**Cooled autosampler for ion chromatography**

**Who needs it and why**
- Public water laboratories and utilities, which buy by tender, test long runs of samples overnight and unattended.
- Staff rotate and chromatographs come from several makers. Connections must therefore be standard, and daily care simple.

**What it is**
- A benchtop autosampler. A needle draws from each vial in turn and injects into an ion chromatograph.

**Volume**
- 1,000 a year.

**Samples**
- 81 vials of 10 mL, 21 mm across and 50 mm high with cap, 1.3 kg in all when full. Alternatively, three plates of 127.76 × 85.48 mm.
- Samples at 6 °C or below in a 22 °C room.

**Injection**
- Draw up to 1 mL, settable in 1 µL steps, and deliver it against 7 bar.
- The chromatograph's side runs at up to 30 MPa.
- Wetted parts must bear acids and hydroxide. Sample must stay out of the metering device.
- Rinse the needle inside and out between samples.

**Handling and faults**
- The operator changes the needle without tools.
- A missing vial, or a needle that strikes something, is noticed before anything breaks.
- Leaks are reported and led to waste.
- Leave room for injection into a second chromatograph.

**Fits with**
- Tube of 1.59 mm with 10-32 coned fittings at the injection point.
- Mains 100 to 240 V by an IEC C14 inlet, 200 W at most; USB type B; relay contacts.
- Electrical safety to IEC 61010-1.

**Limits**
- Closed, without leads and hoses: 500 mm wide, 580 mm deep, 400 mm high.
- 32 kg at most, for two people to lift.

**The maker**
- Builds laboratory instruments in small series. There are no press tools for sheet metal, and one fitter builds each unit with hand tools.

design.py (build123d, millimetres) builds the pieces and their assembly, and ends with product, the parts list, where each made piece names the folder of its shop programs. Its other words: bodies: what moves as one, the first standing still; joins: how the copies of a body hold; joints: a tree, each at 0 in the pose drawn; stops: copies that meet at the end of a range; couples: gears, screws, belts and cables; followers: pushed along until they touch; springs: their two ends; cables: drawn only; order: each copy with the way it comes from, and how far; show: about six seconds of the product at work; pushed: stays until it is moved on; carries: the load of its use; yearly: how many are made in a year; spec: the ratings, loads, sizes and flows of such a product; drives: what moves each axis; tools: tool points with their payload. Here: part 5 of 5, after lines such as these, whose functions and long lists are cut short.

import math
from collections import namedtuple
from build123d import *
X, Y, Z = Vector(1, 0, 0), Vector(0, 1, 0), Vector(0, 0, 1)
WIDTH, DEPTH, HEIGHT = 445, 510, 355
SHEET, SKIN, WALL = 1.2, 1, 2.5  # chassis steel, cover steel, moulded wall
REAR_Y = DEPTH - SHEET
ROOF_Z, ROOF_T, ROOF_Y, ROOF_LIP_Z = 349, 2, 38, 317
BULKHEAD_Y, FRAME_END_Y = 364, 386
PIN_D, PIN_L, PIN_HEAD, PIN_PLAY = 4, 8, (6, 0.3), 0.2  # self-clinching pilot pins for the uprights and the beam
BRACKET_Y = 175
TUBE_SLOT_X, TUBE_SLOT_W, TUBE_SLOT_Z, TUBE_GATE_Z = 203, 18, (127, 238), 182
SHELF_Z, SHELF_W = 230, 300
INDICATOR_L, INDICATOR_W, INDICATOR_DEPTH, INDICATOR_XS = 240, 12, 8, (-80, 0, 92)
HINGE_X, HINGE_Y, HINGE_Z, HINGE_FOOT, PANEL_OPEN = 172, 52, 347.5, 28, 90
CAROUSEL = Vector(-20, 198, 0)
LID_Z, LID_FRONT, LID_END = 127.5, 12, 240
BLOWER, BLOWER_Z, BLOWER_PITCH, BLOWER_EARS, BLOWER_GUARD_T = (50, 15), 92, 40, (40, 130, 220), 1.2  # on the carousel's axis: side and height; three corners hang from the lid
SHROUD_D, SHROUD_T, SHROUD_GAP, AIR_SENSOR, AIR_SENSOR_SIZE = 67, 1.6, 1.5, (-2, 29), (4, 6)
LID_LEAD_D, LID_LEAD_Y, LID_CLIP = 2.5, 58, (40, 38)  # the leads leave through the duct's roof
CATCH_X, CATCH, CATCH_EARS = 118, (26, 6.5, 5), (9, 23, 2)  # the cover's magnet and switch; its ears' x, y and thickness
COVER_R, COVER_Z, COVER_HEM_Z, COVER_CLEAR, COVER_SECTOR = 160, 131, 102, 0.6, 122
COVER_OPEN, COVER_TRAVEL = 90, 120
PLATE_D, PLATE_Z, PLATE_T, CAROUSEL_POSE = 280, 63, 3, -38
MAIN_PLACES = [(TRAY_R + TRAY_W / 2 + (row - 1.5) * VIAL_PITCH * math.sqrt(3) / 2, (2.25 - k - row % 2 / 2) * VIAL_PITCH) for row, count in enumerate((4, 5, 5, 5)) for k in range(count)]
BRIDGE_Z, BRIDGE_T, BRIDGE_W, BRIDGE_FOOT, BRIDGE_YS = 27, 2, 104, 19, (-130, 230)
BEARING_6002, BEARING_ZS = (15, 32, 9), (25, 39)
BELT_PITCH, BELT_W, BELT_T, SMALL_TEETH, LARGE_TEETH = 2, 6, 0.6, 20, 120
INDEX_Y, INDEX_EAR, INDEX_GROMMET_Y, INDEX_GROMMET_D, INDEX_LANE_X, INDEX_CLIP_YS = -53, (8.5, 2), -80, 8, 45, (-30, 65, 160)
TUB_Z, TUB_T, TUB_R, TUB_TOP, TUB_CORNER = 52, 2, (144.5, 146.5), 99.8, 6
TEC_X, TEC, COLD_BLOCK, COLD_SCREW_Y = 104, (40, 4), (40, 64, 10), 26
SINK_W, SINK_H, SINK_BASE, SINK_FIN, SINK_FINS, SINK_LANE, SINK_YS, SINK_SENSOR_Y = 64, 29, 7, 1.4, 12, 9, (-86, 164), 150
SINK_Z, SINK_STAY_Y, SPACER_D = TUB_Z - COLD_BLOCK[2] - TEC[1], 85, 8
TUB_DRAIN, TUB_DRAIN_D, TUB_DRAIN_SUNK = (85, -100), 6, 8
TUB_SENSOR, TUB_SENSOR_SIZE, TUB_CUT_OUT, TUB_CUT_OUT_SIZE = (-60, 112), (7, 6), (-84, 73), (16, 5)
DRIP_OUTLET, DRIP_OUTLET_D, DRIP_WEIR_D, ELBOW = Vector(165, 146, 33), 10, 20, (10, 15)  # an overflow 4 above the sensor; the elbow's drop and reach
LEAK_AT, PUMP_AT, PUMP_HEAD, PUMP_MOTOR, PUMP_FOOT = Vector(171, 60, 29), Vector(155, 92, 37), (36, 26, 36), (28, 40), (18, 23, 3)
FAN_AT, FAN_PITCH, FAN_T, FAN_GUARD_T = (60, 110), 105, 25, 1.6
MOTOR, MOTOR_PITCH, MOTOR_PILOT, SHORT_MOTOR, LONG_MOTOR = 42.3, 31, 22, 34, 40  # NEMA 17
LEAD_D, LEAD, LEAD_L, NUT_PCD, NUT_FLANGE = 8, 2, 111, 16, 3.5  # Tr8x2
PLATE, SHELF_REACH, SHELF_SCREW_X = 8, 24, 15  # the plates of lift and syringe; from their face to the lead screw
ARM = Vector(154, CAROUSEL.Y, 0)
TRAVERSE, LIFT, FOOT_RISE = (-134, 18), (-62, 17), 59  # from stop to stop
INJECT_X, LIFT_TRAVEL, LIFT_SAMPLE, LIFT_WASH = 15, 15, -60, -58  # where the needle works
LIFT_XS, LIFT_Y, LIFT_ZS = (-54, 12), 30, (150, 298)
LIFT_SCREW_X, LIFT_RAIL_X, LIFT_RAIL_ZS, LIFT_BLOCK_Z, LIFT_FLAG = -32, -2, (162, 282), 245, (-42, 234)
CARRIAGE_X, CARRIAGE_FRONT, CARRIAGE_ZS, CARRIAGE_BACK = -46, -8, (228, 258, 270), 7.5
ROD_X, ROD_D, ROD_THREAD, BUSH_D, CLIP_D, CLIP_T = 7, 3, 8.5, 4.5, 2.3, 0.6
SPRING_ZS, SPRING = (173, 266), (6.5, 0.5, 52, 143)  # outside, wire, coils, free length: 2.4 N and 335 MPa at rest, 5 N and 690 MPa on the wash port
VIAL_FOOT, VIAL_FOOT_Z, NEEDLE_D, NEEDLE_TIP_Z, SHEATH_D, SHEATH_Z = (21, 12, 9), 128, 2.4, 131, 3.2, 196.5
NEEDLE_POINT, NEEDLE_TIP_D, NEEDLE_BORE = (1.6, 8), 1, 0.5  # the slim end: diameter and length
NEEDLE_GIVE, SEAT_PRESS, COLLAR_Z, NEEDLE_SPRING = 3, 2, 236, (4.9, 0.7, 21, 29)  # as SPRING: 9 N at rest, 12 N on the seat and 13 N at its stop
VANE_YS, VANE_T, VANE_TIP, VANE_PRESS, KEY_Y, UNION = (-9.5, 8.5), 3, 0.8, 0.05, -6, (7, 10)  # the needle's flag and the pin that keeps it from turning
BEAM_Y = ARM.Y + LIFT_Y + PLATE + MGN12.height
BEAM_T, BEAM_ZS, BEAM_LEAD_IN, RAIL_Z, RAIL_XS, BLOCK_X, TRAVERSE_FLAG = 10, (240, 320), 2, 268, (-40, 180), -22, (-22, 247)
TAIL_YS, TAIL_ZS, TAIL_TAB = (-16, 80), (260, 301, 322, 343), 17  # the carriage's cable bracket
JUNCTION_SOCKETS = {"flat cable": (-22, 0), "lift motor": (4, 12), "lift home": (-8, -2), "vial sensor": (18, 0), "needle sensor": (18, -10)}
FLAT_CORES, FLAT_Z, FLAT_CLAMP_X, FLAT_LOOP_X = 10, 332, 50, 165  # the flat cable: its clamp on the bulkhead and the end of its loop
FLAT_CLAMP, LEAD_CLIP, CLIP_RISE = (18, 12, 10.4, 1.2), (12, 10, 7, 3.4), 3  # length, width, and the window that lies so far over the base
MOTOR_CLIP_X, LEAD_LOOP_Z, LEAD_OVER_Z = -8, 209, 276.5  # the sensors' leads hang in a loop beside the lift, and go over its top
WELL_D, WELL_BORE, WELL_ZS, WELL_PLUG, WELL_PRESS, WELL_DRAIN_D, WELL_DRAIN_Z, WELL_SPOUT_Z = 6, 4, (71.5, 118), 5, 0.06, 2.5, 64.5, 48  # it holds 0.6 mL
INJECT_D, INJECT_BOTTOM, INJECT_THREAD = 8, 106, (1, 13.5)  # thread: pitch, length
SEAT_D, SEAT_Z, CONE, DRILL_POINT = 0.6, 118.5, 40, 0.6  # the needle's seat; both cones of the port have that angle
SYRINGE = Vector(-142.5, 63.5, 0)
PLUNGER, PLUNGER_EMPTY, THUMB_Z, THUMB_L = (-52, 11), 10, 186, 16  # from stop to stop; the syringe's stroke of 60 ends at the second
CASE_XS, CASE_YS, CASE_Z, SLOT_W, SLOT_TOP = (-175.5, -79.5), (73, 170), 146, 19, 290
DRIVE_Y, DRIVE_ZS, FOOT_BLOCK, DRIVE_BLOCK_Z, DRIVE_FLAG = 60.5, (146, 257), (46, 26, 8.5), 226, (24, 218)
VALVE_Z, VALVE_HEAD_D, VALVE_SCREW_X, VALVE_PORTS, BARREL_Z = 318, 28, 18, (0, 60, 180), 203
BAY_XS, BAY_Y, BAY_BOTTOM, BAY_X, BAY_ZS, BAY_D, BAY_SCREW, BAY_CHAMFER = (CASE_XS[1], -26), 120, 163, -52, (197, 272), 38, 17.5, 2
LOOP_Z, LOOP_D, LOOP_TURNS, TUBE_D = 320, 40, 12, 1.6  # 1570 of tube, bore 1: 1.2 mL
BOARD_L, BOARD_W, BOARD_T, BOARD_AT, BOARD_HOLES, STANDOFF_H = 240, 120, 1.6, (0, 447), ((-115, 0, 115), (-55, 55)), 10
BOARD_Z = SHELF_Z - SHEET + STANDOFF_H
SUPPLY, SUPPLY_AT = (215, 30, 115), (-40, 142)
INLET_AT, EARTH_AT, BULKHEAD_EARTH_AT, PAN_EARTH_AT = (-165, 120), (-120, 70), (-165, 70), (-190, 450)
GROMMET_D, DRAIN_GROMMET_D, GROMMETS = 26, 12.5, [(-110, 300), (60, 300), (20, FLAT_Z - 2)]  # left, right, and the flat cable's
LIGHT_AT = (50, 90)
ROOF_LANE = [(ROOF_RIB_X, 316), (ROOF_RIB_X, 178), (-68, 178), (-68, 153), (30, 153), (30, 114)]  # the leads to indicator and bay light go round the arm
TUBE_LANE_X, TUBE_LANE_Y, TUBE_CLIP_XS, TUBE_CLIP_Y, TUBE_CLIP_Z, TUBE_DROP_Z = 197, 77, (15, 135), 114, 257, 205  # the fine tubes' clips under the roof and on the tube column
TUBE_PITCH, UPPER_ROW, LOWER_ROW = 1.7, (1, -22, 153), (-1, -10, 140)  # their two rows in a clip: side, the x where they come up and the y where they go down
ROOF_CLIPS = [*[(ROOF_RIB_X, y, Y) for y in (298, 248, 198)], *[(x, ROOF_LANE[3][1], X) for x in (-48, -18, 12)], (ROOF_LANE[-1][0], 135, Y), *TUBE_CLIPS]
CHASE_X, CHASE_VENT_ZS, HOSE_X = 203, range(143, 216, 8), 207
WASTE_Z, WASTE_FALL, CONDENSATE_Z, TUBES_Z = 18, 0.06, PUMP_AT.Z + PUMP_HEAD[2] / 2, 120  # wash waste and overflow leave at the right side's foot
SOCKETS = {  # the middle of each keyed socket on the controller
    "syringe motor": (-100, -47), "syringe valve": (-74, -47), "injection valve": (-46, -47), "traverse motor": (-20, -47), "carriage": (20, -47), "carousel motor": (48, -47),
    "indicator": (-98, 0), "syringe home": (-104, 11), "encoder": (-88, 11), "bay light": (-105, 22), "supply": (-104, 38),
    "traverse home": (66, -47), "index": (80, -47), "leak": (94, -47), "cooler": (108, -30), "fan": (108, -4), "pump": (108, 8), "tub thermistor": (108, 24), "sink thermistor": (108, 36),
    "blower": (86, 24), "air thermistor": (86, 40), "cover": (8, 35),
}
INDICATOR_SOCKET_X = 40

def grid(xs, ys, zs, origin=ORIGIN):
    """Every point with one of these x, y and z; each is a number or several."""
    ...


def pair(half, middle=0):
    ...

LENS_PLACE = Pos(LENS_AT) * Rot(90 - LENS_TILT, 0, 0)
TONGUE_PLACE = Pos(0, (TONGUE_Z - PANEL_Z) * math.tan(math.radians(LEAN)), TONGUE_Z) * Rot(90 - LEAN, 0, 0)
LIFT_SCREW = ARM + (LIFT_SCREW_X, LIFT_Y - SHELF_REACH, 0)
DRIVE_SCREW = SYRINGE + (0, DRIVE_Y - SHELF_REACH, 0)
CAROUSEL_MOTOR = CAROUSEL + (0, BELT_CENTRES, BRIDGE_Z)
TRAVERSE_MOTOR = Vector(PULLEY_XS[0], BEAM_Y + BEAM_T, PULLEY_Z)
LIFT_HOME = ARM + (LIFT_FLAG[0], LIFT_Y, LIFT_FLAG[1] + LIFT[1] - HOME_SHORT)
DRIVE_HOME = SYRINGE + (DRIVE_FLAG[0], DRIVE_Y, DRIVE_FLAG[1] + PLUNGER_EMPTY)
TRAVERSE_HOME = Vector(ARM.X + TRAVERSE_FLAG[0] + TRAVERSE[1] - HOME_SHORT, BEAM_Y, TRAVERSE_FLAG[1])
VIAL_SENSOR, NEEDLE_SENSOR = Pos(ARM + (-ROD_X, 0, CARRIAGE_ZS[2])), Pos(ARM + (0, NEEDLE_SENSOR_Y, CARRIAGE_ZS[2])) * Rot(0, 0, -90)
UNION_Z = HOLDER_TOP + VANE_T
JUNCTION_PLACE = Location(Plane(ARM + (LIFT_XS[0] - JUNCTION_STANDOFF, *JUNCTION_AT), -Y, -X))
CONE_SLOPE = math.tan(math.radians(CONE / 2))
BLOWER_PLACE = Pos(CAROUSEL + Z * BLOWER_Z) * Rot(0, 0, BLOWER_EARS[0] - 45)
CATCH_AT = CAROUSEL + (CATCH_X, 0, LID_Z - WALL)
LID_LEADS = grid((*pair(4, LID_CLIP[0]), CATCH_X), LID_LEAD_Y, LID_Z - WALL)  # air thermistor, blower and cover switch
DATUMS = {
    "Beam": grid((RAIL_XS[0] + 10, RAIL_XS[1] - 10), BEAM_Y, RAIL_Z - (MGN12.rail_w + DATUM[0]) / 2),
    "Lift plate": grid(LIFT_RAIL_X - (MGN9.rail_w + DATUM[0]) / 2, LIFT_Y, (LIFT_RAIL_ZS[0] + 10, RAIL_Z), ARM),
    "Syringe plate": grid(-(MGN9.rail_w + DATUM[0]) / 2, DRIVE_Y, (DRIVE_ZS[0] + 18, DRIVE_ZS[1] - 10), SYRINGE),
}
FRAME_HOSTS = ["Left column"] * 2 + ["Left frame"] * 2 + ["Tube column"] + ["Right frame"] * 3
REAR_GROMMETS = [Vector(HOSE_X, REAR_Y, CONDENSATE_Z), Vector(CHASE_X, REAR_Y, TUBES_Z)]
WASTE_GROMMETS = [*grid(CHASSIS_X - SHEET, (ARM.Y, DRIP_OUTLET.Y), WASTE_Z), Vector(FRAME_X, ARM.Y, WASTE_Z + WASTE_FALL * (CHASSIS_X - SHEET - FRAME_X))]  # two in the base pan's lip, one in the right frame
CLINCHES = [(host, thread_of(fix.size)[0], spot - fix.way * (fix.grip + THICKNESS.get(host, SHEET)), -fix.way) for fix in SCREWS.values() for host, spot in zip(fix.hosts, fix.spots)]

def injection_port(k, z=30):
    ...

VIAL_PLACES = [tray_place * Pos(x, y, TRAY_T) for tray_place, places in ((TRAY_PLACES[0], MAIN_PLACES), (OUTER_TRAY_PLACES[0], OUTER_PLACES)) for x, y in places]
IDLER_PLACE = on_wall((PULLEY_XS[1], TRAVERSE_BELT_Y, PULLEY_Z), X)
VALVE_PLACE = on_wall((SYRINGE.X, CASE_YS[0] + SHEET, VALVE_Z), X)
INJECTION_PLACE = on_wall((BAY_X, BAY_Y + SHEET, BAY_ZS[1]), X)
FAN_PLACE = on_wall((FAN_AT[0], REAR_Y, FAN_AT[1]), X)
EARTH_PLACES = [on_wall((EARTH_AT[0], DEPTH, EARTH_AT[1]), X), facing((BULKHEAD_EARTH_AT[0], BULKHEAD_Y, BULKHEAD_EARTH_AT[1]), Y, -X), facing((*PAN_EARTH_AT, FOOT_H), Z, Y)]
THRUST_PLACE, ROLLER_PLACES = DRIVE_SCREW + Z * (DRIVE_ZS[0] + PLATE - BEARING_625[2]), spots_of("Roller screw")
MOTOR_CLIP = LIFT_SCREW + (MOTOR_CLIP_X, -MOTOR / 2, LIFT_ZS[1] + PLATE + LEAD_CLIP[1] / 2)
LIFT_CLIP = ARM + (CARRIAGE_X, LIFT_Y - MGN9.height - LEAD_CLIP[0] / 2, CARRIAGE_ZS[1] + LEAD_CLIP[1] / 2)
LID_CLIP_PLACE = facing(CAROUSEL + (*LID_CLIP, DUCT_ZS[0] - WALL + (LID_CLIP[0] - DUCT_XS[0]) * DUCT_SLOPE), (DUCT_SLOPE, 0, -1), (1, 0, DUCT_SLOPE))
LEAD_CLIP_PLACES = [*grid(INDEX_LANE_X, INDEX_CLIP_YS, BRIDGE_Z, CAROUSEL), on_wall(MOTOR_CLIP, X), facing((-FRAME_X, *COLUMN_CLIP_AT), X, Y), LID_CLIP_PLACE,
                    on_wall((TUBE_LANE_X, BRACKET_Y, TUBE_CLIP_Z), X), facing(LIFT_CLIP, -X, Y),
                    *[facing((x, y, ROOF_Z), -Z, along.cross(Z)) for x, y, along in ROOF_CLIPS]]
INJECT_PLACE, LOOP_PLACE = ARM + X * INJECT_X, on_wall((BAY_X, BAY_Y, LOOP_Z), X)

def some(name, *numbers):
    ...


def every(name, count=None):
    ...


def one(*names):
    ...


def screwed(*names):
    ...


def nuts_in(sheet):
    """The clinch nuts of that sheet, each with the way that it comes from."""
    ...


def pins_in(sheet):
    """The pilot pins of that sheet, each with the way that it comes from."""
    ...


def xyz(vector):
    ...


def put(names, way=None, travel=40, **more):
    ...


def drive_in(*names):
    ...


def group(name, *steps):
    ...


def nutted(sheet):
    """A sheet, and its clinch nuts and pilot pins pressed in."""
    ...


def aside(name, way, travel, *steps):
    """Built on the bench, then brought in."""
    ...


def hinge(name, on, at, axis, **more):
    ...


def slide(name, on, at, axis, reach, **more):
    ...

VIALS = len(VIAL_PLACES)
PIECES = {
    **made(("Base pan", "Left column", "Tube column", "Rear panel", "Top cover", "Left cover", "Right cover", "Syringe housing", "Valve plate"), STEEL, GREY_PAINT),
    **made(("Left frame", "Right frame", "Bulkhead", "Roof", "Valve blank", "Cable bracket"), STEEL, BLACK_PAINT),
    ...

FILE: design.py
BODIES = {
    "frame": one("Base pan"),
    "carousel": one("Spindle", "Bearing spacer", "Large pulley", "Index disc", "Spindle washer", "Carousel plate") + every("Spindle bearing inner", 2) + screwed("Spindle screw", "Plate screw")
    + every("Main tray", 3) + every("Outer tray", 3) + every("Vial", VIALS) + every("Vial cap", VIALS),
    "carousel rotor": one("Carousel rotor", "Motor pulley", "Pulley set screw"),
    "traverse": one("Traverse block", "Lift plate", "Belt clamp", "Belt set screw", "Flag pin", "Lift rail", "Motor shelf", "Linear motor", "Roller arm", "Cable bracket", "Carriage board")
    + ["Home sensor-2", "Stop pin-3", "Stop pin-4", "Buffer-3", "Buffer-4", "Datum pin-3", "Datum pin-4", "Flat cable clamp-2", "Lead clip-4"] + every("Roller inner", 2) + every("Roller spacer", 2) + every("Carriage standoff", 2)
    + screwed("Traverse block screw", "Belt clamp screw", "Lift rail screw", "Lift home screw", "Lift motor screw", "Lift shelf screw", "Roller arm screw", "Roller screw", "Cable bracket screw", "Carriage board screw"),
    "traverse rotor": ["Traverse rotor-1", "Motor pulley-2", "Pulley set screw-2", "Code wheel-1"],
    "idler": one("Idler"),
    "roller": one("Roller"),
    "front roller": ["Roller-2"],
    "lift": one("Lift block", "Lift carriage", "Lead nut", "Vial sensor", "Needle sensor", "Needle holder", "Key pin", "Needle spring", "Foot spring") + ["Flag pin-2", "Thumb screw-2", "Lead clip-8"] + every("Rod bush", 2)
    + screwed("Lift block screw", "Lift nut screw", "Vial sensor screw", "Needle sensor screw"),
    "needle": one("Needle", "Needle flag", "Needle union"),
    "lift rotor": one("Lead screw"),
    "foot": one("Vial foot", "Spring seat") + every("Foot rod", 2) + every("Rod clip", 3),
    "plunger": one("Syringe block", "Nut block", "Slide plate", "Syringe plunger", "Thumb screw") + ["Lead nut-2", "Flag pin-3"] + screwed("Syringe block screw", "Syringe nut screw", "Slide screw"),
    "plunger rotor": ["Lead screw-2", "Thrust bearing inner-1"],
    "syringe valve": one("Valve plug"),
    "injection valve": one("Injection rotor"),
    "fan": one("Fan impeller"),
    "blower": one("Blower wheel"),
    "cover": one("Carousel cover", "Cover grip", "Catch strike", "Glide strip") + screwed("Grip screw"),
    "panel": one("Upper panel", "Lens", "Power button", "Indicator board", "Tongue", "Badge") + every("Hinge arm", 2) + screwed("Panel screw", "Indicator screw"),
}

JOINS = [
    *[[nut, f"{sheet}-1", "press"] for sheet in dict.fromkeys(c[0] for c in CLINCHES) for nut, _ in nuts_in(sheet) + pins_in(sheet)],
    *[[standoff, "Shelf-1", "press"] for standoff in every("Board standoff", 6)],
    *[[standoff, "Cable bracket-1", "press"] for standoff in every("Carriage standoff", 2)],
    *[[pin, f"{plate}-1", "press"] for pin, plate in zip(every("Datum pin", 6), (plate for plate, spots in DATUMS.items() for _ in spots))],
    *[[pin, plate, "press"] for pin, plate in zip(every("Stop pin", 4), one("Beam", "Beam", "Lift plate", "Lift plate"))],
    *[[sleeve, pin, "press"] for sleeve, pin in zip(every("Buffer", 4), every("Stop pin", 4))],
    *[[clip, f"{host}-1", "glue"] for clip, host in zip(every("Flat cable clamp", 2) + every("Lead clip", len(LEAD_CLIP_PLACES)), ("Bulkhead", "Cable bracket", *["Drive bridge"] * 3, "Linear motor", "Left column", "Lid", "Tube column", "Lift carriage", *["Roof"] * len(ROOF_CLIPS)))],
    *[[strip, "Syringe housing-1", "glue"] for strip in every("Guard strip", 2)],
    *[[strip, "Base pan-1", "glue"] for strip in every("Base strip", 2)],
    *[[pad, "Roof-1", "glue"] for pad in every("Cover pad", 2) + one("Bay light")],
    *[[grommet, "Bulkhead-1", "snap"] for grommet in every("Grommet", 3)],
    *[[grommet, sheet, "snap"] for grommet, sheet in zip(every("Drain grommet", 6), one("Rear panel", "Rear panel", "Tube column", "Base pan", "Base pan", "Right frame"))],
    *[[ring_copy, "Bearing housing-1", "press"] for ring_copy in every("Spindle bearing outer", 2) + one("Lip seal")],
    *[[bush, "Lift carriage-1", "press"] for bush in every("Rod bush", 2) + ["Flag pin-2"]],
    *[[tray_copy, "Carousel plate-1", "rests"] for tray_copy in every("Main tray", 3) + every("Outer tray", 3)],
    *[[vial, "Main tray-1" if k < len(MAIN_PLACES) else "Outer tray-1", "rests"] for k, vial in enumerate(every("Vial", VIALS))],
    ["Flag pin-1", "Lift plate-1", "press"], ["Flag pin-3", "Nut block-1", "press"],
    *[[stud, sheet, "press"] for stud, sheet in zip(every("Earth stud", 3), one("Rear panel", "Bulkhead", "Base pan"))],
    ["Thrust bearing outer-1", "Foot block-1", "press"], ["Thrust bearing inner-1", "Lead screw-2", "press"],
    ["Code wheel-1", "Traverse rotor-1", "press"], ["Wash well-1", "Wash port-1", "press"], ["Needle union-1", "Needle-1", "crimp"],
    ["Needle flag-1", "Needle-1", "press"], ["Key pin-1", "Needle holder-1", "press"], ["Catch strike-1", "Carousel cover-1", "glue"], ["Glide strip-1", "Carousel cover-1", "glue"],
    ["Gate plug-1", "Tube column-1", "snap"], ["Tub seal-1", "Tub-1", "snap"], ["Index grommet-1", "Drive bridge-1", "snap"], ["Drain elbow-1", "Drip tray-1", "snap"],
    ["Rim seal-1", "Deck-1", "glue"], ["Lid liner-1", "Lid-1", "glue"], ["Air thermistor-1", "Blower shroud-1", "glue"],
    ["Drain nipple-1", "Tub-1", "snap"], ["Tub thermistor-1", "Tub-1", "glue"], ["Tub cut-out-1", "Tub-1", "glue"], ["Insulation-1", "Tub-1", "glue"],
    *[[copy, "Tub-1", "glue"] for copy in every("Cold block", 2) + every("Fin pack", 4)],  # thermal adhesive
    ["Lens-1", "Upper panel-1", "glue"], ["Tongue-1", "Upper panel-1", "glue"], ["Badge-1", "Tongue-1", "glue"],
]

LENS_WAY, TONGUE_WAY = Plane(LENS_PLACE).z_dir, Plane(TONGUE_PLACE).z_dir


def earthed(n):
    """A stud pressed in from behind its sheet, with its lug and nut."""
    way = Plane(EARTH_PLACES[n - 1]).z_dir
    return [put(some("Earth stud", n), -way, 15), put(some("Earth lug", n), way, 15), put(some("Earth nut", n), way, 15)]


def upright(sheet, *steps):
    """Stood on the base pan, over its pins, and screwed down before the next one comes."""
    screws_in = [copy for copy, host in zip(every("Frame screw"), FRAME_HOSTS) if host == sheet]
    return [*aside(sheet, Z, 345, nutted(sheet), *steps), put(screws_in, -Z, 8)]


def linear_motor(n, screw):
    """A linear stepper on its shelf, its shaft run down through the nut."""
    return aside(f"linear motor {n}", Z, LEAD_L + 10, put(some("Linear motor", n) + some("Lead screw", n)), put(some("Motor shelf", n), -Z, LEAD_L + 10), drive_in(screw))


ORDER = group(
    "all",
    nutted("Base pan"), earthed(3), put(some("Drain grommet", 4, 5), X), put(every("Base strip", 2), -Z), put("Fascia", -Y, 90), drive_in("Fascia screw"),
    aside("carousel drive", Z, 110,
          nutted("Drive bridge"),
          aside("bearing unit", Z, 40, put("Bearing housing"), put(["Spindle bearing outer-1", "Spindle bearing inner-1"], -Z, 15), put("Bearing spacer", Z), put(["Spindle bearing outer-2", "Spindle bearing inner-2"], Z, 25), put("Lip seal", Z, 15), put("Spindle", Z, 55)),
          drive_in("Housing screw"), put("Large pulley", -Z), put("Index disc", -Z), put("Spindle washer", -Z), drive_in("Spindle screw"),
          aside("carousel motor", Z, 30, put(one("Carousel motor", "Carousel rotor")), put("Motor pulley", -Z, 20), put("Pulley set screw", -X, 8)),
          drive_in("Carousel motor screw"), put("Carousel belt", in_place="wound"), put("Index grommet", Z), put(some("Lead clip", 1, 2, 3), Z),
          put("Index sensor", path=[[0, -6, 0], [0, 0, -30]]), drive_in("Index sensor screw"), put(every("Tub pillar", 4), Z), drive_in("Tub pillar screw")),
    drive_in("Bridge screw"), put("Belt hatch", -Z), drive_in("Hatch screw"),
    aside("drip tray", Z, 100, put("Drip tray"), put("Drain elbow", -Z), put("Leak sensor", Z), drive_in("Leak sensor screw"), put("Condensate pump", Z), drive_in("Pump screw")),
    drive_in("Drip tray screw"), put(every("Deck pillar", 4), Z, 100), drive_in("Pillar screw"),
    aside("cooler", Z, 110,
          put("Tub"), put("Tub seal", Z, 60), put("Drain nipple", Z, 70), put(every("Fin pack", 4), Z, 60), put(one("Tub thermistor", "Tub cut-out"), -Z), put(every("Cold block", 2), -Z), put("Insulation", -Z, 70),
          put(every("Peltier module", 2), -Z), put(every("Module gasket", 2), -Z), put(every("Sink spacer", 2), -Z), put(every("Heat sink", 2), -Z),
          put(every("Disc spring", 4), -Z), drive_in("Cooler screw"), put(every("Sealing washer", 2), Z, 60), drive_in("Sink screw"), put(one("Thermal cut-out", "Sink thermistor"), Z, 70)),
    put(some("Sealing washer", 3, 4, 5, 6), Z, 60), drive_in("Tub screw"), put("Carousel plate", Z, 50), drive_in("Plate screw"), aside("deck", Z, 40, put("Deck"), put("Rim seal", -Z)), drive_in("Deck screw"),
    upright("Left column", put("Post", -Y), drive_in("Post screw", "Column screw"), put(["Lead clip-5"], X)), upright("Left frame"), upright("Right frame"),
    put(["Drain grommet-6"], X, 10), upright("Tube column", put(["Drain grommet-3"], Y), put("Gate plug", -X), put(["Lead clip-7"], -Y)),
    put(every("Main tray", 3), Z, 50), put(every("Outer tray", 3), Z, 50), [put([vial, cap], Z, 50) for vial, cap in zip(every("Vial", VIALS), every("Vial cap", VIALS))],
    aside("lid", Z, 65,
          put("Lid"), put("Lid liner", -Z), put(["Lead clip-6"], -Z), put("Cover catch", -Z), drive_in("Catch screw"),
          put("Blower guard", -Z), put(one("Blower case", "Blower wheel"), -Z), aside("shroud", -Z, 40, put("Blower shroud"), put("Air thermistor", Z)), drive_in("Blower screw")),
    drive_in("Lid screw"),
    aside("cover", Z, 45, put("Carousel cover"), put("Cover grip", Z), drive_in("Grip screw"), put("Catch strike", X), put("Glide strip", -Z)), put("Wave washer", Z), put("Pivot washer", Z), drive_in("Pivot screw"),
    group("injection port", put("Port bracket"), put("Injection port", Z), put("Port washer", -Z, 20), put("Port nut", -Z, 20)), put("@injection port", path=[[-PIN_L, 0, 0], [0, 0, 50]]), drive_in("Port bracket screw"),
    aside("wash port", Z, 90, put("Port block"), put("Wash port", Z, 70), put("Wash well", -Z, 70), drive_in("Port clamp screw")), drive_in("Port screw"),
    put("Port fitting", path=[[0, 0, -10], [0, -24, 0], [0, 0, 50]]),
    aside("bulkhead", Z, 345, nutted("Bulkhead"), earthed(2), put(every("Grommet", 3), Y), put("Flat cable clamp", -Y), put("Power supply", Y), drive_in("Supply screw")), drive_in("Left bulkhead screw", "Right bulkhead screw"),
    aside("controller", Y, 150, nutted("Shelf"), put(every("Board standoff", 6), -Z, 15), put("Controller board", Z), drive_in("Board screw")), drive_in("Shelf screw"),
    aside("needle arm", Z, 230,
          put("Beam"), put(some("Datum pin", 1, 2) + some("Stop pin", 1, 2), -Y), put(one("Traverse rail", "Traverse block"), -Y), drive_in("Traverse rail screw"), put(some("Buffer", 1, 2), -Y), put("Home sensor", -Y), drive_in("Traverse home screw"),
          aside("traverse motor", Y, 40, put(one("Traverse motor", "Traverse rotor")), put(one("Encoder", "Code wheel"), Y), drive_in("Encoder screw"), put(["Motor pulley-2"], -Y), put(["Pulley set screw-2"], X, 8)),
          drive_in("Traverse motor screw"), put(one("Idler", "Idler stud"), -Y), put("Traverse belt", in_place="wound"),
          aside("lift plate", -Y, 40, put("Lift plate"), put("Flag pin", Y), put(some("Datum pin", 3, 4) + some("Stop pin", 3, 4), -Y), put("Belt clamp", Y), drive_in("Belt clamp screw")),
          drive_in("Traverse block screw"), put("Belt set screw", Z, 5),
          put(one("Lift rail", "Lift block"), -Y), drive_in("Lift rail screw"), put(some("Buffer", 3, 4), -Y), put(["Home sensor-2"], -Y), drive_in("Lift home screw"),
          aside("lift carriage", -Y, 40, put("Lift carriage"), put(every("Rod bush", 2), Z), put(["Flag pin-2"], Y), put("Lead nut", Z), drive_in("Lift nut screw"), put(one("Vial sensor", "Needle sensor"), Z),
                drive_in("Vial sensor screw", "Needle sensor screw"), put(["Lead clip-8"], -X)),
          drive_in("Lift block screw"), linear_motor(1, "Lift motor screw"), drive_in("Lift shelf screw"), put(["Lead clip-4"], -Y),
          aside("cable bracket", -X, 40, put("Cable bracket"), put(every("Carriage standoff", 2), X, 10), put("Carriage board", -X), drive_in("Carriage board screw"), put(["Flat cable clamp-2"], Y)), drive_in("Cable bracket screw"),
          aside("vial foot", -Z, 30, put("Vial foot"), put(every("Foot rod", 2), Z), put(some("Rod clip", 1, 2), -Y, 8), put("Spring seat", Z, 95), put("Foot spring", Z, 95)), put(["Rod clip-3"], -Y, 8),
          aside("roller", -Z, 30, put("Roller arm"), put(every("Roller spacer", 2), -Z), [put(some("Roller", k) + some("Roller inner", k), -Z) for k in (1, 2)], drive_in("Roller screw")), drive_in("Roller arm screw")),
    drive_in("Left beam screw", "Right beam screw"),
    aside("roof", Z, 220,
          nutted("Roof"), put(every("Cover pad", 2), Z), put("Bay light", -Z), put(every("Lead clip", len(LEAD_CLIP_PLACES))[-len(ROOF_CLIPS):], -Z),
          aside("syringe unit", -Z, 50,
                nutted("Syringe housing"), put(one("Syringe valve", "Valve plug"), Y, 130), drive_in("Syringe valve screw"),
                aside("syringe drive", -Z, 160,
                      put("Syringe plate"), put(some("Datum pin", 5, 6), -Y), aside("foot block", -Y, 30, put("Foot block"), put(one("Thrust bearing outer", "Thrust bearing inner"), Z)), drive_in("Foot block screw"),
                      put(one("Syringe rail", "Syringe block"), -Y, 60), drive_in("Syringe rail screw"), put(["Home sensor-3"], -Y), drive_in("Syringe home screw"),
                      aside("nut block", -Y, 50, put("Nut block"), put(["Flag pin-3"], Y), put(["Lead nut-2"], Z), drive_in("Syringe nut screw")), drive_in("Syringe block screw"),
                      linear_motor(2, "Syringe motor screw"), drive_in("Syringe shelf screw"), put("Slide plate", -Y), drive_in("Slide screw")),
                drive_in("Right case screw", "Left case screw"), put("Syringe seal", -Z, 8), put(one("Syringe barrel", "Syringe plunger"), -Z, 8), put("Thumb screw", -Y),
                [put(some("Tube fitting", k), X.rotate(Axis.Y, -a), 12) for k, a in enumerate(VALVE_PORTS, 1)]),
          group("valve bay", nutted("Valve plate"), aside("blank", Y, 60, nutted("Valve blank")), drive_in("Blank screw"), put(one("Injection valve", "Injection rotor"), Y, 90), drive_in("Injection valve screw"),
                put("Buffer loop", -Y), drive_in("Loop screw")),
          put("@valve bay", path=[[5, 0, 0], [0, 0, -50]]), drive_in("Hanger screw", "Valve plate screw")),
    drive_in("Roof screw"), put("Stay", -Y, 90), put("Stay washer", -Y, 90), drive_in("Stay screw"), put(every("Guard strip", 2), -Y, 80), put("Guard", -Y, 80), drive_in("Guard screw"),
    aside("rear panel", Y, 60,
          nutted("Rear panel"), put(every("Drain grommet", 2), Y), earthed(1), put("Mains inlet", Y), drive_in("Inlet screw"), put(one("Fan frame", "Fan impeller"), -Y), put("Fan guard", Y), drive_in("Fan screw"),
          put(["Fan guard-2"], -Y), put(every("Fan nut", 4), -Y, 10)),
    drive_in("Rear screw"),
    group("needle", put("Needle"), put("Needle spring", Z, 50), aside("holder", Z, 30, put("Needle holder"), put("Key pin", Z)), put("Needle flag", Z, 10), put("Needle union", Z, 10)),
    put("@needle", path=[[0, 0, 12], [0, -40, 0]]), put(["Thumb screw-2"], -Y),
    aside("upper panel", -Y, 80,
          put("Upper panel"), put("Tongue", -Y), put("Badge", TONGUE_WAY),
          aside("lens", LENS_WAY, 30, put("Lens"), put("Power button", -LENS_WAY), put("Indicator board", -LENS_WAY), drive_in("Indicator screw")),
          [put(some("Hinge leaf", k) + some("Hinge arm", k), Y) for k in (1, 2)], drive_in("Panel screw")),
    drive_in("Hinge screw"), put("Left cover", -X), aside("right cover", X, 40, nutted("Right cover"), drive_in("Flange screw")), put("Top cover", Z),
    drive_in("Left cover screw", "Right cover screw", "Left top screw", "Right top screw"),
)["steps"]


def cable(d, finish, *route, bend=4):
    """Straight runs from corner to corner, with bends of so many diameters; a body's name puts the corners after it on that body."""
    corners, body = [], "frame"
    for item in route:
        if isinstance(item, str):
            body = item
        else:
            corners.append((body, Vector(item)))
    legs = [b - a for (_, a), (_, b) in zip(corners, corners[1:])]
    points = [(*corners[0], legs[0])]
    for (body, corner), before, after in zip(corners[1:], legs, legs[1:]):
        back = min(bend * d, *(leg.length * (0.9 if leg is legs[0] or leg is legs[-1] else 0.5) for leg in (before, after)))
        for spot, leg in ((corner - before.normalized() * back, before), (corner + after.normalized() * back, after)):
            if (spot - points[-1][1]).length > d:
                points.append((body, spot, leg))
    points.append((*corners[-1], legs[-1]))
    return {"d": d, "finish": finish, "through": [[body, xyz(spot), xyz(leg.normalized())] for body, spot, leg in points]}


def twin(apart, *route):
    """A red and a black wire, side by side."""
    return [cable(1.6, finish, *[Vector(p) + apart * side for p in route]) for finish, side in ((RED_LEAD, -1), (BLACK_LEAD, 1))]


def plugged(socket, z):
    """Up from that socket of the controller to a height."""
    x, y = BOARD_AT[0] + SOCKETS[socket][0], BOARD_AT[1] + SOCKETS[socket][1]
    return [(x, y, BOARD_Z + BOARD_T), (x, y, z)]


def to_bay(socket, side, angle, lane_x, lane_z):
    """From a socket through the left or right grommet, at that angle round its middle, and into a lane behind the beam."""
    hole = Vector(GROMMETS[side][0], 0, GROMMETS[side][1]) + (X * 6.5).rotate(Axis.Y, -angle)
    return [*plugged(socket, hole.Z), hole + Y * (BULKHEAD_Y + 16), hole + Y * (BULKHEAD_Y - 16), (lane_x, BULKHEAD_Y - 48, lane_z)]


def to_floor(socket, k, z):
    """From a socket past the shelf's right edge and down to a height, as the k-th lead of that bundle."""
    x, y, top = SHELF_W / 2 + 26, 404 + 4.5 * k, 266 + 4 * k
    return [*plugged(socket, top), (x, y, top), (x, y, z)]


def junction(socket, reach):
    """Straight out of that socket of the carriage's board."""
    return [(JUNCTION_PLACE * Pos(*JUNCTION_SOCKETS[socket], BOARD_T + r)).position for r in (0, reach)]


def flat_core(dz):
    """One core of the flat cable, which rolls on edge behind the beam, between its clamps on the bulkhead and on the carriage."""
    (start, rise), (end, turn), z = plugged("carriage", FLAT_Z + dz), junction("flat cable", 14), FLAT_Z + dz
    wall, tab = BULKHEAD_Y - CLIP_RISE, ARM.Y + TAIL_YS[1] + CLIP_RISE
    fixed = [rise, (GROMMETS[2][0], wall - 5, z), (FLAT_CLAMP_X - FLAT_CLAMP[1], wall, z), (FLAT_LOOP_X, wall, z)]
    return cable(1, "#d8d8d0 plastic", start, *fixed, "traverse", (FLAT_LOOP_X, tab, z), (turn.X, tab, z), (turn.X, turn.Y, z), end, bend=40)


def lift_lead(socket, side, turn_at, end):
    """From the carriage's board down through the clip on the motor, in a hanging loop to the clip on the lift, and over its top to a sensor."""
    (start, turn), off = junction(socket, 16), 1.7 * side
    down, up = MOTOR_CLIP + (off, -CLIP_RISE, 0), LIFT_CLIP + (-CLIP_RISE, -off, 0)
    top, bottom = down.Z + 16 + off, LEAD_LOOP_Z + off
    fixed = [(turn.X, down.Y - 15, top), *grid(down.X, down.Y, (top, down.Z - LEAD_CLIP[1] / 2))]
    moving = [(down.X, down.Y, bottom), *grid(up.X, up.Y, (bottom, CARRIAGE_ZS[1], LEAD_OVER_Z)), ARM + (*turn_at, LEAD_OVER_Z), end.position]
    return cable(3, BLACK_LEAD, "traverse", start, turn, *fixed, "lift", *moving, bend=5)


def lid_lead(socket, angle, hole, *inside):
    """Down the bulkhead, from above into the lid's duct, and on under the lid."""
    hole += CAROUSEL
    return cable(LID_LEAD_D, BLACK_LEAD, *to_bay(socket, 1, angle, hole.X, 250), (hole.X, BULKHEAD_Y - 48, 152), (hole.X, hole.Y, 152), hole, *inside)


def to_blower(side, end):
    """Through the clip in the duct, and down inside the ring of vials."""
    clip, over = (LID_CLIP_PLACE * Pos(side * 1.5, 0, CLIP_RISE)).position, CAROUSEL + (LID_CLIP[0] - 14, LID_CLIP[1] - 12 + side * -1.5, LID_Z - WALL - 3)
    return [clip + Y * 8, clip - Y * 8, over, Vector(end.X, end.Y, over.Z), end]


def under_roof(socket, angle, side):
    """Through the left grommet and the clips under the roof, on that side of their middle."""
    lane = [Vector(x + 1.7 * side, y + 1.7 * side, ROOF_Z - CLIP_RISE) for x, y in ROOF_LANE]
    return [*to_bay(socket, 0, angle, lane[0].X, lane[0].Z), *lane[1:]]


def terminal(z):
    """Into the power supply's terminal at that height."""
    x = SUPPLY_AT[0] - SUPPLY[0] / 2 + 7
    return [(x, BULKHEAD_Y + 50, z), (x, BULKHEAD_Y + SHEET + 14, z)]


def inlet_tab(dx):
    return [(INLET_AT[0] + dx, y, INLET_AT[1] - 15) for y in (DEPTH - 32, DEPTH - 55)]


def earth_tail(n, along, reach):
    """Straight up from that earth lug, so far along its tail."""
    return [(EARTH_PLACES[n - 1] * Pos(-along, 0, SHEET + 1 + z)).position for z in (0, reach)]


def peltier_lead(side, dx, reach):
    """Out of a module's rear edge, between heat sink and foam."""
    return [CAROUSEL + (side * TEC_X + dx, y, SINK_Z + TEC[1] / 2) for y in (TEC[0] / 2, reach)]


def tub_cut_out_lead(dy):
    """Down from the tub's cut-out into the gap over the heat sink."""
    return grid(TUB_CUT_OUT[0], TUB_CUT_OUT[1] + dy, (TUB_Z - TUB_CUT_OUT_SIZE[1], SINK_Z + TEC[1] / 2), CAROUSEL)


def valve_tube(angle, reach):
    way = X.rotate(Axis.Y, -angle)
    return [SYRINGE + Z * VALVE_Z + way * (VALVE_HEAD_D / 2 + r) for r in (7, 7 + reach)]


def injection_tube(k, reach):
    return [(INJECTION_PLACE * Pos(injection_port(k, 30 + r))).position for r in (0, reach)]


def over_bay(seat, side, up_x, down_y):
    """Through the clips under the roof, to the right and to the back, in that seat of a row."""
    off, z = seat * TUBE_PITCH, ROOF_Z - CLIP_RISE + side * TUBE_PITCH / 2
    return [*grid((up_x, *TUBE_CLIP_XS), TUBE_LANE_Y - off, z), *grid(TUBE_LANE_X + off, (TUBE_LANE_Y - off, TUBE_CLIP_Y, down_y), z)]


def down_column(seat):
    """Over the bay in the upper row, and down through the clip on the tube column."""
    *lane, corner = over_bay(seat, *UPPER_ROW[:2], BRACKET_Y - CLIP_RISE)
    return [*lane, *grid(corner.X, corner.Y, (corner.Z, TUBE_CLIP_Z, TUBE_DROP_Z))]


def out_by_chase(k, dx, z):
    """In at the tube column's slot at that height, and out by the rear grommet as the k-th of five."""
    hole = REAR_GROMMETS[1] + (X * 2.4).rotate(Axis.Y, 72 * k)
    return [(TUBE_SLOT_X + dx, BRACKET_Y - 22, z), (TUBE_SLOT_X + dx, BRACKET_Y + 40, z), hole - Y * 60, hole + Y * 6]


def loop_end(side, reach):
    return [(LOOP_PLACE * Pos(side * (LOOP_D / 2 + 0.5), 0, 4 + LOOP_TURNS * TUBE_D + r)).position for r in (0, reach)]


GREY_LEAD, BLACK_LEAD, RED_LEAD, EARTH_LEAD, CLEAR_TUBE, PEEK_TUBE = "#77787c plastic", "black rubber", "#b02018 plastic", "#8db52a plastic", "#b8bcbc plastic", "#3f7d72 plastic"
LANE_Z, LIFT_SOCKET, INDEX_LANE = 334, LIFT_SCREW + (0, -MOTOR / 2 - 6, LIFT_ZS[1] + PLATE + SHORT_MOTOR - 5), CAROUSEL + (INDEX_LANE_X, 0, BRIDGE_Z + CLIP_RISE)
PUMP_AXIS = PUMP_AT + Z * PUMP_HEAD[2] / 2
CUT_OUT, SINK_SENSOR = grid(pair(TEC_X), SINK_SENSOR_Y, SINK_Z + 8, CAROUSEL)

# Rails:  mains 90 to 264 V, 2 A, from the fused and switched inlet to the power supply; the rear switch cuts every drive.
#         24 V, 13 A, from the power supply to the controller (J1, fuse F1 10 A); 5 V, 1 A, from the controller's converter U2.
# Motors: each on a 24 V stepper driver of the controller, through a lead of its own with a keyed plug: syringe 1 A (A1), syringe valve 0.6 A (A2),
#         injection valve 1.2 A (A3), traverse 1 A (A4), lift 1 A (A5, by the flat cable and the carriage's board), carousel 1.2 A (A6). No axis has a brake.
# Loads:  both Peltier modules and the cut-outs of heat sink and tub in series, 4 A (Q1, reversed by K1); fan 0.17 A (Q2); pump 0.13 A (Q3); bay light 0.08 A (Q4);
#         blower 0.06 A (Q5). Each of the last four has a resettable fuse of 0.35 A (F2 to F5).
# Inputs: encoder, index, traverse home, syringe home, leak sensor, cover switch and the thermistors of air, tub and sink by leads of their own; lift home, vial and needle sensor by the flat cable;
#         each valve's position sensor by its motor's lead; the power button and five lamps by the indicator lead. All go to the controller's U1.
# Cooling: the blower drives 4 L/s through the fins. In a room at 22 C the tub takes 19 W, and the vials stand at 4 C with its floor at 0 to 3 C; the modules can pump 22 W there.
CABLES = [
    cable(2.5, "#6b4226 plastic", *inlet_tab(-7), *terminal(96)),  # live
    cable(2.5, "#2a56b0 plastic", *inlet_tab(7), *terminal(106)),  # neutral
    # Earth: to the rear panel's stud, and on to power supply, bulkhead and base pan; frames and covers are bonded at their screws, where the coat is masked
    cable(2.5, EARTH_LEAD, *inlet_tab(0), *earth_tail(1, 14, 43)[::-1]),
    cable(2.5, EARTH_LEAD, *earth_tail(1, 11, 58), *terminal(116)),
    cable(2.5, EARTH_LEAD, *earth_tail(1, 8, 80), *earth_tail(2, 14, 25)[::-1]),
    cable(2.5, EARTH_LEAD, *earth_tail(2, 10, 40), *earth_tail(3, 13, 40)[::-1]),
    *[cable(3, finish, *[Vector(p) + X * dx for p in plugged("supply", 270)], (-170 + dx, 440, 270), (-170 + dx, 440, z), *terminal(z)) for finish, dx, z in ((RED_LEAD, -2, 180), (BLACK_LEAD, 2, 160))],
    cable(4.5, GREY_LEAD, *to_bay("syringe motor", 0, 245, -150, LANE_Z), (-150, 200, LANE_Z), (DRIVE_SCREW.X, 165, 294), DRIVE_SCREW + (0, MOTOR / 2 + 6, 294)),
    cable(4.5, GREY_LEAD, *to_bay("syringe valve", 0, 200, SYRINGE.X, LANE_Z), (SYRINGE.X, 200, LANE_Z), (SYRINGE.X, 170, VALVE_Z), (SYRINGE.X, CASE_YS[0] + SHEET + 61, VALVE_Z)),
    cable(3, GREY_LEAD, *to_bay("syringe home", 0, 155, DRIVE_HOME.X, LANE_Z), (DRIVE_HOME.X, 200, LANE_Z), DRIVE_HOME + (0, 25, 50), DRIVE_HOME + (0, -2.5, 50), DRIVE_HOME + (0, -2.5, 17)),

    cable(4.5, GREY_LEAD, *to_bay("injection valve", 0, 30, -92, LANE_Z), (-92, 225, LANE_Z), (-92, 225, BAY_ZS[1] + 13), (BAY_X - 14, 205, BAY_ZS[1] + 13), (BAY_X - 14, BAY_Y + SHEET + 54, BAY_ZS[1] + 13)),
    cable(4.5, GREY_LEAD, *to_bay("traverse motor", 0, 340, -82, 343), TRAVERSE_MOTOR + (0, SHORT_MOTOR - 5, 45), TRAVERSE_MOTOR + (0, SHORT_MOTOR - 5, MOTOR / 2 + 6)),
    cable(3, GREY_LEAD, *to_bay("encoder", 0, 295, -80, LANE_Z), TRAVERSE_MOTOR + (0, SHORT_MOTOR + 5.5, 36), TRAVERSE_MOTOR + (0, SHORT_MOTOR + 5.5, 17)),
    *twin((X + Y) * 0.85, *under_roof("bay light", 115, -1), (ROOF_LANE[-1][0] - 10, 102, ROOF_Z - 12), *grid(ROOF_LANE[-1][0] - 10, LIGHT_AT[1], (ROOF_Z - 12, ROOF_Z - 3))),
    cable(3, GREY_LEAD, *under_roof("indicator", 75, 1), (30, 90, 325), (30, 70, 285), (35, 45, 285), "panel", (INDICATOR_SOCKET_X, 26, 322),
          *[(LENS_PLACE * Pos(INDICATOR_SOCKET_X, 0, -INDICATOR_DEPTH - BOARD_T - r)).position for r in (14, 0)]),
    cable(3, GREY_LEAD, *to_bay("traverse home", 1, 270, 100, 280), (178, 285, 228), (178, BEAM_Y - 2.5, 228), (178, BEAM_Y - 2.5, TRAVERSE_HOME.Z), TRAVERSE_HOME + (17, -2.5, 0)),
    *[flat_core(core - (FLAT_CORES - 1) / 2) for core in range(FLAT_CORES)],
    cable(4, GREY_LEAD, "traverse", *junction("lift motor", 18), (junction("lift motor", 18)[1].X, LIFT_SOCKET.Y - 16, LIFT_SOCKET.Z), LIFT_SOCKET - Y * 16, LIFT_SOCKET),
    cable(3, GREY_LEAD, "traverse", *junction("lift home", 16), LIFT_HOME + (-35, -9, 42), LIFT_HOME + (0, -5, 38), LIFT_HOME + (0, -2.5, 17)),
    lift_lead("vial sensor", 1, (-17, 16), VIAL_SENSOR * Pos(-10, 3.5, 1.5)),
    lift_lead("needle sensor", -1, (-14, 19.5), NEEDLE_SENSOR * Pos(-10, -3.5, 1.5)),
    lid_lead("air thermistor", 170, LID_LEADS[0], *to_blower(-1, CAROUSEL + (*AIR_SENSOR, BLOWER_Z + AIR_SENSOR_SIZE[1]))),
    lid_lead("blower", 215, LID_LEADS[1], *to_blower(1, (BLOWER_PLACE * Pos(6, BLOWER[0] / 2 + LID_LEAD_D / 2, 3)).position)),
    lid_lead("cover", 325, LID_LEADS[2], CATCH_AT + (0, CATCH_EARS[1] + 4, -CATCH_EARS[2] / 2)),
    cable(4.5, GREY_LEAD, *to_floor("carousel motor", 6, 190), (-20, 455, 190), (-20, 455, 62), CAROUSEL_MOTOR + (0, MOTOR / 2 + 6, LONG_MOTOR - 5)),
    cable(3, GREY_LEAD, *to_floor("index", 15, INDEX_LANE.Z), (INDEX_LANE.X, 471.5, INDEX_LANE.Z), INDEX_LANE + Y * (INDEX_CLIP_YS[0] - 35),
          *grid(0, INDEX_GROMMET_Y, (BRIDGE_Z + 11, 16), CAROUSEL), CAROUSEL + (0, INDEX_Y - 5, 16), bend=3),
    cable(3, GREY_LEAD, *to_floor("leak", 0, 90), (162, 385, 90), (162, 385, 46), (162, 330, 46), (178, 230, 66), (178, 170, 66), (LEAK_AT.X, 140, 82), (LEAK_AT.X, LEAK_AT.Y + 6, 82), LEAK_AT + (0, 6, 10)),
    cable(3, GREY_LEAD, *to_floor("sink thermistor", 1, 100), (SINK_SENSOR.X, 400, 100), SINK_SENSOR + (0, 40, 6), SINK_SENSOR + (0, 8, 6), SINK_SENSOR),
    cable(3, GREY_LEAD, *to_floor("tub thermistor", 2, 110), (110, 410, 78), (-80, 405, 78), (-80, 385, 32), CAROUSEL + (*TUB_SENSOR, 32), CAROUSEL + (*TUB_SENSOR, TUB_Z - TUB_SENSOR_SIZE[1])),
    cable(2, RED_LEAD, *[Vector(p) - Y * 2 for p in to_floor("cooler", 3, 120)], (110, 415, 82), (CUT_OUT.X, 410, 76), CUT_OUT + (0, 35, 0), CUT_OUT + Y * 8),
    cable(2, RED_LEAD, CUT_OUT - Y * 8, CUT_OUT + (0, -24, -6), *tub_cut_out_lead(1.1)[::-1]),
    cable(2, RED_LEAD, *tub_cut_out_lead(-1.1), *peltier_lead(-1, -17, 52)[::-1]),
    cable(2, RED_LEAD, *peltier_lead(-1, 17, 50), *peltier_lead(1, -17, 50)[::-1]),
    cable(2, BLACK_LEAD, *[Vector(p) + Y * 2 for p in to_floor("cooler", 3, 120)], (101, 405, 90), (101, 385, 44), *peltier_lead(1, 17, 150)[::-1]),
    *twin(Y, *to_floor("fan", 12, 150), (140, REAR_Y - 12, 150), (FAN_AT[0] + 60, REAR_Y - 12, 150)),
    *twin(X, *to_floor("pump", 8, 105), (150, 400, 105), (150, 400, 48), (150, 330, 48), (168, 230, 52), (168, 185, 52), *[PUMP_AXIS + Y * (PUMP_HEAD[1] / 2 + PUMP_MOTOR[1] + r) for r in (15, 0)]),
    # Tubes: buffer line to its loop and on to the needle, wash supply, syringe waste, transfer line, sample loop, eluent in and out; then the drains
    cable(1.6, CLEAR_TUBE, *valve_tube(VALVE_PORTS[0], 49), *loop_end(-1, 15)[::-1], bend=8),
    cable(1.6, CLEAR_TUBE, *loop_end(1, 25), *down_column(-0.5), (140, 165, 190), (112, 160, 235), "lift", (140, 170, 312),
          "needle", ARM + Z * 308, ARM + Z * (UNION_Z + UNION[1]), bend=25),
    cable(1.6, CLEAR_TUBE, *valve_tube(VALVE_PORTS[2], 8), SYRINGE + (-29, -18, VALVE_Z), SYRINGE + (32, -18, VALVE_Z), *over_bay(1.5, *UPPER_ROW), *out_by_chase(4, 1, 226), bend=12),
    cable(1.6, CLEAR_TUBE, *valve_tube(VALVE_PORTS[1], 8), *over_bay(-1.5, *UPPER_ROW), *out_by_chase(3, -2, 220), bend=12),
    cable(1.6, CLEAR_TUBE, INJECT_PLACE + Z * (INJECT_BOTTOM - 3), INJECT_PLACE + Z * 86, (171, 182, 86), (173, 170, 104), (176, 150, 106), (205, 115, 104), (224, 115, 135), (212, 150, 178), *down_column(0.5)[::-1], *injection_tube(5, 38)[::-1], bend=25),
    cable(1.6, PEEK_TUBE, *injection_tube(0, 14), *injection_tube(3, 14)[::-1]),
    cable(1.6, PEEK_TUBE, *injection_tube(1, 22), *over_bay(0.5, *LOWER_ROW), *out_by_chase(1, 2, 160), bend=12),
    cable(1.6, PEEK_TUBE, *injection_tube(2, 28), *over_bay(-1.5, *LOWER_ROW), *out_by_chase(2, -2, 195), bend=12),
    cable(1.6, CLEAR_TUBE, *injection_tube(4, 30), *over_bay(1.5, *LOWER_ROW), *out_by_chase(0, 2, 208), bend=12),
    cable(8, CLEAR_TUBE, ARM + Z * WELL_SPOUT_Z, *[WASTE_GROMMETS[0] + Vector(1, 0, -WASTE_FALL) * (x - WASTE_GROMMETS[0].X) for x in (ARM.X, WIDTH / 2)], bend=3),  # the wash port's waste
    cable(8, CLEAR_TUBE, *grid((ELBOW[1], ELBOW[1] + 8), 0, -ELBOW[0], DRIP_OUTLET), *grid((-8, 4), 0, 0, WASTE_GROMMETS[1]), bend=3),  # the drip tray's overflow
    cable(6, CLEAR_TUBE, *grid(*TUB_DRAIN, (TUB_Z - 16, 14), CAROUSEL), *grid(108, PUMP_AT.Y, (14, CONDENSATE_Z)), PUMP_AXIS - X * (PUMP_HEAD[0] / 2 + 8)),
    cable(6, CLEAR_TUBE, PUMP_AXIS + X * (PUMP_HEAD[0] / 2 + 8), *grid(HOSE_X, (PUMP_AT.Y, DEPTH + 4), CONDENSATE_Z)),
]

SAMPLED = 7
SAMPLE = VIAL_PLACES[SAMPLED - 1].position - CAROUSEL
SAMPLE_TURN, SAMPLE_REACH = -math.degrees(math.atan2(SAMPLE.Y, SAMPLE.X)), math.hypot(SAMPLE.X, SAMPLE.Y) + CAROUSEL.X - ARM.X
SEATED = SEAT_Z + (NEEDLE_TIP_D - SEAT_D) / 2 / CONE_SLOPE - SEAT_PRESS - NEEDLE_TIP_Z

product = {
    "name": "Autosampler",
    "yearly": 1000,
    "pieces": PIECES,
    "bodies": BODIES,
    "joins": JOINS,
    "joints": [
        hinge("carousel", "frame", CAROUSEL + Z * BEARING_ZS[1], Z, range=[-180, 180]),
        hinge("carousel rotor", "frame", CAROUSEL_MOTOR, Z),
        slide("traverse", "frame", (ARM.X + BLOCK_X, BEAM_Y, RAIL_Z), X, TRAVERSE),
        hinge("traverse rotor", "frame", TRAVERSE_MOTOR, -Y),
        hinge("idler", "frame", IDLER_PLACE.position, -Y),
        hinge("roller", "traverse", ROLLER_PLACES[0], Z),
        hinge("front roller", "traverse", ROLLER_PLACES[1], Z),
        slide("lift", "traverse", ARM + (LIFT_RAIL_X, LIFT_Y, LIFT_BLOCK_Z), Z, LIFT),
        hinge("lift rotor", "traverse", LIFT_SCREW + Z * LIFT_ZS[1], Z),
        slide("foot", "lift", ARM + Z * CARRIAGE_ZS[1], Z, (0, FOOT_RISE)),
        slide("needle", "lift", ARM + Z * CARRIAGE_ZS[1], Z, (0, NEEDLE_GIVE)),
        slide("plunger", "frame", SYRINGE + (0, DRIVE_Y, DRIVE_BLOCK_Z), Z, PLUNGER),
        hinge("plunger rotor", "frame", DRIVE_SCREW + Z * DRIVE_ZS[1], Z),
        hinge("syringe valve", "frame", VALVE_PLACE.position, -Y, range=[0, VALVE_PORTS[-1]]),
        hinge("injection valve", "frame", INJECTION_PLACE.position, -Y, range=[0, 60]),
        hinge("fan", "frame", FAN_PLACE.position, Y),
        hinge("blower", "frame", BLOWER_PLACE.position, Z),
        # The hand opens the cover wide and shuts it, and the catch draws it home; from shut, the arm's rollers open it as far as the needle goes and shut it again
        hinge("cover", "frame", CAROUSEL + Z * COVER_Z, Z, range=[COVER_OPEN - COVER_TRAVEL, COVER_OPEN], holds_by=["Wave washer-1", "Carousel cover-1"]),
        hinge("panel", "frame", (0, HINGE_Y, HINGE_Z), -X, range=[0, PANEL_OPEN], holds_by=["Hinge leaf-1", "Hinge arm-1"]),
    ],
    "stops": [
        {"joint": "traverse", "at": TRAVERSE[0], "between": ["Traverse block-1", "Buffer-1"]}, {"joint": "traverse", "at": TRAVERSE[1], "between": ["Traverse block-1", "Buffer-2"]},
        {"joint": "lift", "at": LIFT[0], "between": ["Lift block-1", "Buffer-3"]}, {"joint": "lift", "at": LIFT[1], "between": ["Lift block-1", "Buffer-4"]},
        {"joint": "foot", "at": 0, "between": ["Rod clip-3", "Lift carriage-1"]}, {"joint": "foot", "at": FOOT_RISE, "between": ["Rod clip-2", "Lift carriage-1"]},
        {"joint": "needle", "at": 0, "between": ["Needle flag-1", "Needle holder-1"]}, {"joint": "needle", "at": NEEDLE_GIVE, "between": ["Needle-1", "Needle holder-1"]},
        {"joint": "plunger", "at": PLUNGER[0], "between": ["Syringe block-1", "Foot block-1"]}, {"joint": "plunger", "at": PLUNGER[1], "between": ["Syringe block-1", "Motor shelf-2"]},
        {"joint": "cover", "at": COVER_OPEN - COVER_TRAVEL, "between": ["Carousel cover-1", "Lid-1"]}, {"joint": "cover", "at": COVER_OPEN, "between": ["Carousel cover-1", "Lid-1"]},
        {"joint": "panel", "at": 0, "between": ["Upper panel-1", "Left column-1"]}, {"joint": "panel", "at": PANEL_OPEN, "between": ["Hinge arm-1", "Hinge leaf-1"]},
    ],
    "couples": [
        {"follows": "carousel rotor", "drive": "carousel", "between": ["Motor pulley-1", "Large pulley-1"], "belt": "Carousel belt-1"},
        {"follows": "traverse rotor", "drive": "traverse", "ratio": 360 / (SMALL_TEETH * BELT_PITCH), "between": ["Motor pulley-2", "Belt clamp-1"], "belt": "Traverse belt-1"},
        {"follows": "idler", "drive": "traverse rotor", "between": ["Idler-1", "Motor pulley-2"], "belt": "Traverse belt-1"},
        {"follows": "lift rotor", "drive": "lift", "ratio": -360 / LEAD, "between": ["Lead screw-1", "Lead nut-1"]},
        {"follows": "plunger rotor", "drive": "plunger", "ratio": -360 / LEAD, "between": ["Lead screw-2", "Lead nut-2"]},
    ],
    "followers": [
        {"joint": "foot", "between": ["Vial foot-1", "Wash port-1", "Injection port-1", f"Vial cap-{SAMPLED}"], "toward": -1},
        {"joint": "needle", "between": ["Needle-1", "Injection port-1", "Wash well-1"], "toward": -1},
        {"joint": "cover", "between": ["Cover grip-1", "Roller-1", "Roller-2"], "pushed": True},
    ],
    "springs": [
        {"copy": "Foot spring-1", "from": ["foot", xyz(ARM + (ROD_X, 0, SPRING_ZS[0]))], "to": ["lift", xyz(ARM + (ROD_X, 0, SPRING_ZS[1]))]},
        {"copy": "Needle spring-1", "from": ["needle", xyz(ARM + Z * COLLAR_Z)], "to": ["lift", xyz(ARM + Z * CARRIAGE_ZS[1])]},
    ],
    "drives": [
        {"joint": "carousel", "by": one("Carousel motor", "Carousel rotor"), "rated": 1.5, "peak": 2.3, "speed": 120},
        {"joint": "traverse", "by": one("Traverse motor", "Traverse rotor"), "rated": 30, "peak": 42, "speed": 150},
        {"joint": "lift", "by": one("Linear motor", "Lead screw"), "rated": 50, "peak": 250, "speed": 30},
        {"joint": "plunger", "by": ["Linear motor-2", "Lead screw-2"], "rated": 150, "peak": 250, "speed": 20},
        {"joint": "syringe valve", "by": one("Syringe valve", "Valve plug"), "rated": 0.3, "peak": 0.4, "speed": 360},
        {"joint": "injection valve", "by": one("Injection valve", "Injection rotor"), "rated": 1, "peak": 1.5, "speed": 600},
        {"joint": "fan", "by": one("Fan frame", "Fan impeller"), "rated": 0.008, "peak": 0.015, "speed": 12000},
        {"joint": "blower", "by": one("Blower case", "Blower wheel"), "rated": 0.0009, "peak": 0.0015, "speed": 39000},
    ],
    "tools": [{"on": "Needle-1", "at": xyz(ARM + Z * NEEDLE_TIP_Z), "payload_kg": 0.01}, {"on": "Carousel plate-1", "at": xyz(CAROUSEL + Z * (PLATE_Z + PLATE_T)), "payload_kg": 1.3}],
    "carries": [{"on": every("Main tray", 3) + every("Outer tray", 3), "newtons": 13}],  # 81 full vials
    "cables": CABLES,
    "order": ORDER,
    "show": [
        {"move": {"cover": COVER_OPEN, "lift": LIFT_TRAVEL, "carousel": SAMPLE_TURN}, "seconds": 0.7},
        {"move": {"traverse": SAMPLE_REACH}, "seconds": 0.7},
        {"move": {"lift": LIFT_SAMPLE}, "seconds": 0.8},
        {"move": {"plunger": -45}, "seconds": 0.7},
        {"move": {"lift": LIFT_TRAVEL}, "seconds": 0.8},
        {"move": {"traverse": INJECT_X, "carousel": -150}, "seconds": 1},
        {"move": {"lift": SEATED}, "seconds": 0.4},
        {"move": {"plunger": -20}, "seconds": 0.5},
        {"move": {"lift": LIFT_TRAVEL, "injection valve": 60}, "seconds": 0.4},
        {"move": {"traverse": 0}, "seconds": 0.2},
        {"move": {"lift": LIFT_WASH}, "seconds": 0.8},
        {"move": {"plunger": PLUNGER_EMPTY}, "seconds": 0.5},
        {"move": {"lift": 0, "syringe valve": VALVE_PORTS[-1]}, "seconds": 0.6},
    ],
    "spec": {
        "size": [WIDTH, DEPTH, HEIGHT], "grams": 25000, "volts": 230, "watts": 200,
        "loads": [{"on": "Slide plate-1", "newtons": 150, "way": xyz(-Z), "at": xyz(SYRINGE + (0, 4.5, THUMB_Z))}],  # the plunger against its back pressure
        "flows": [
            {"of": "water", "bar": 7, "in": xyz(INJECT_PLACE + Z * SEAT_Z), "out": xyz(INJECT_PLACE + Z * (INJECT_BOTTOM - 2)), "bore": NEEDLE_BORE},  # the sample, on to the loop
            {"of": "water", "bar": 0, "in": xyz(ARM + Z * (WELL_ZS[0] + 5)), "out": xyz(ARM + Z * (WELL_SPOUT_Z + 2)), "bore": 0.8},  # the wash liquid, over the well's rim to waste
        ],
    },
}
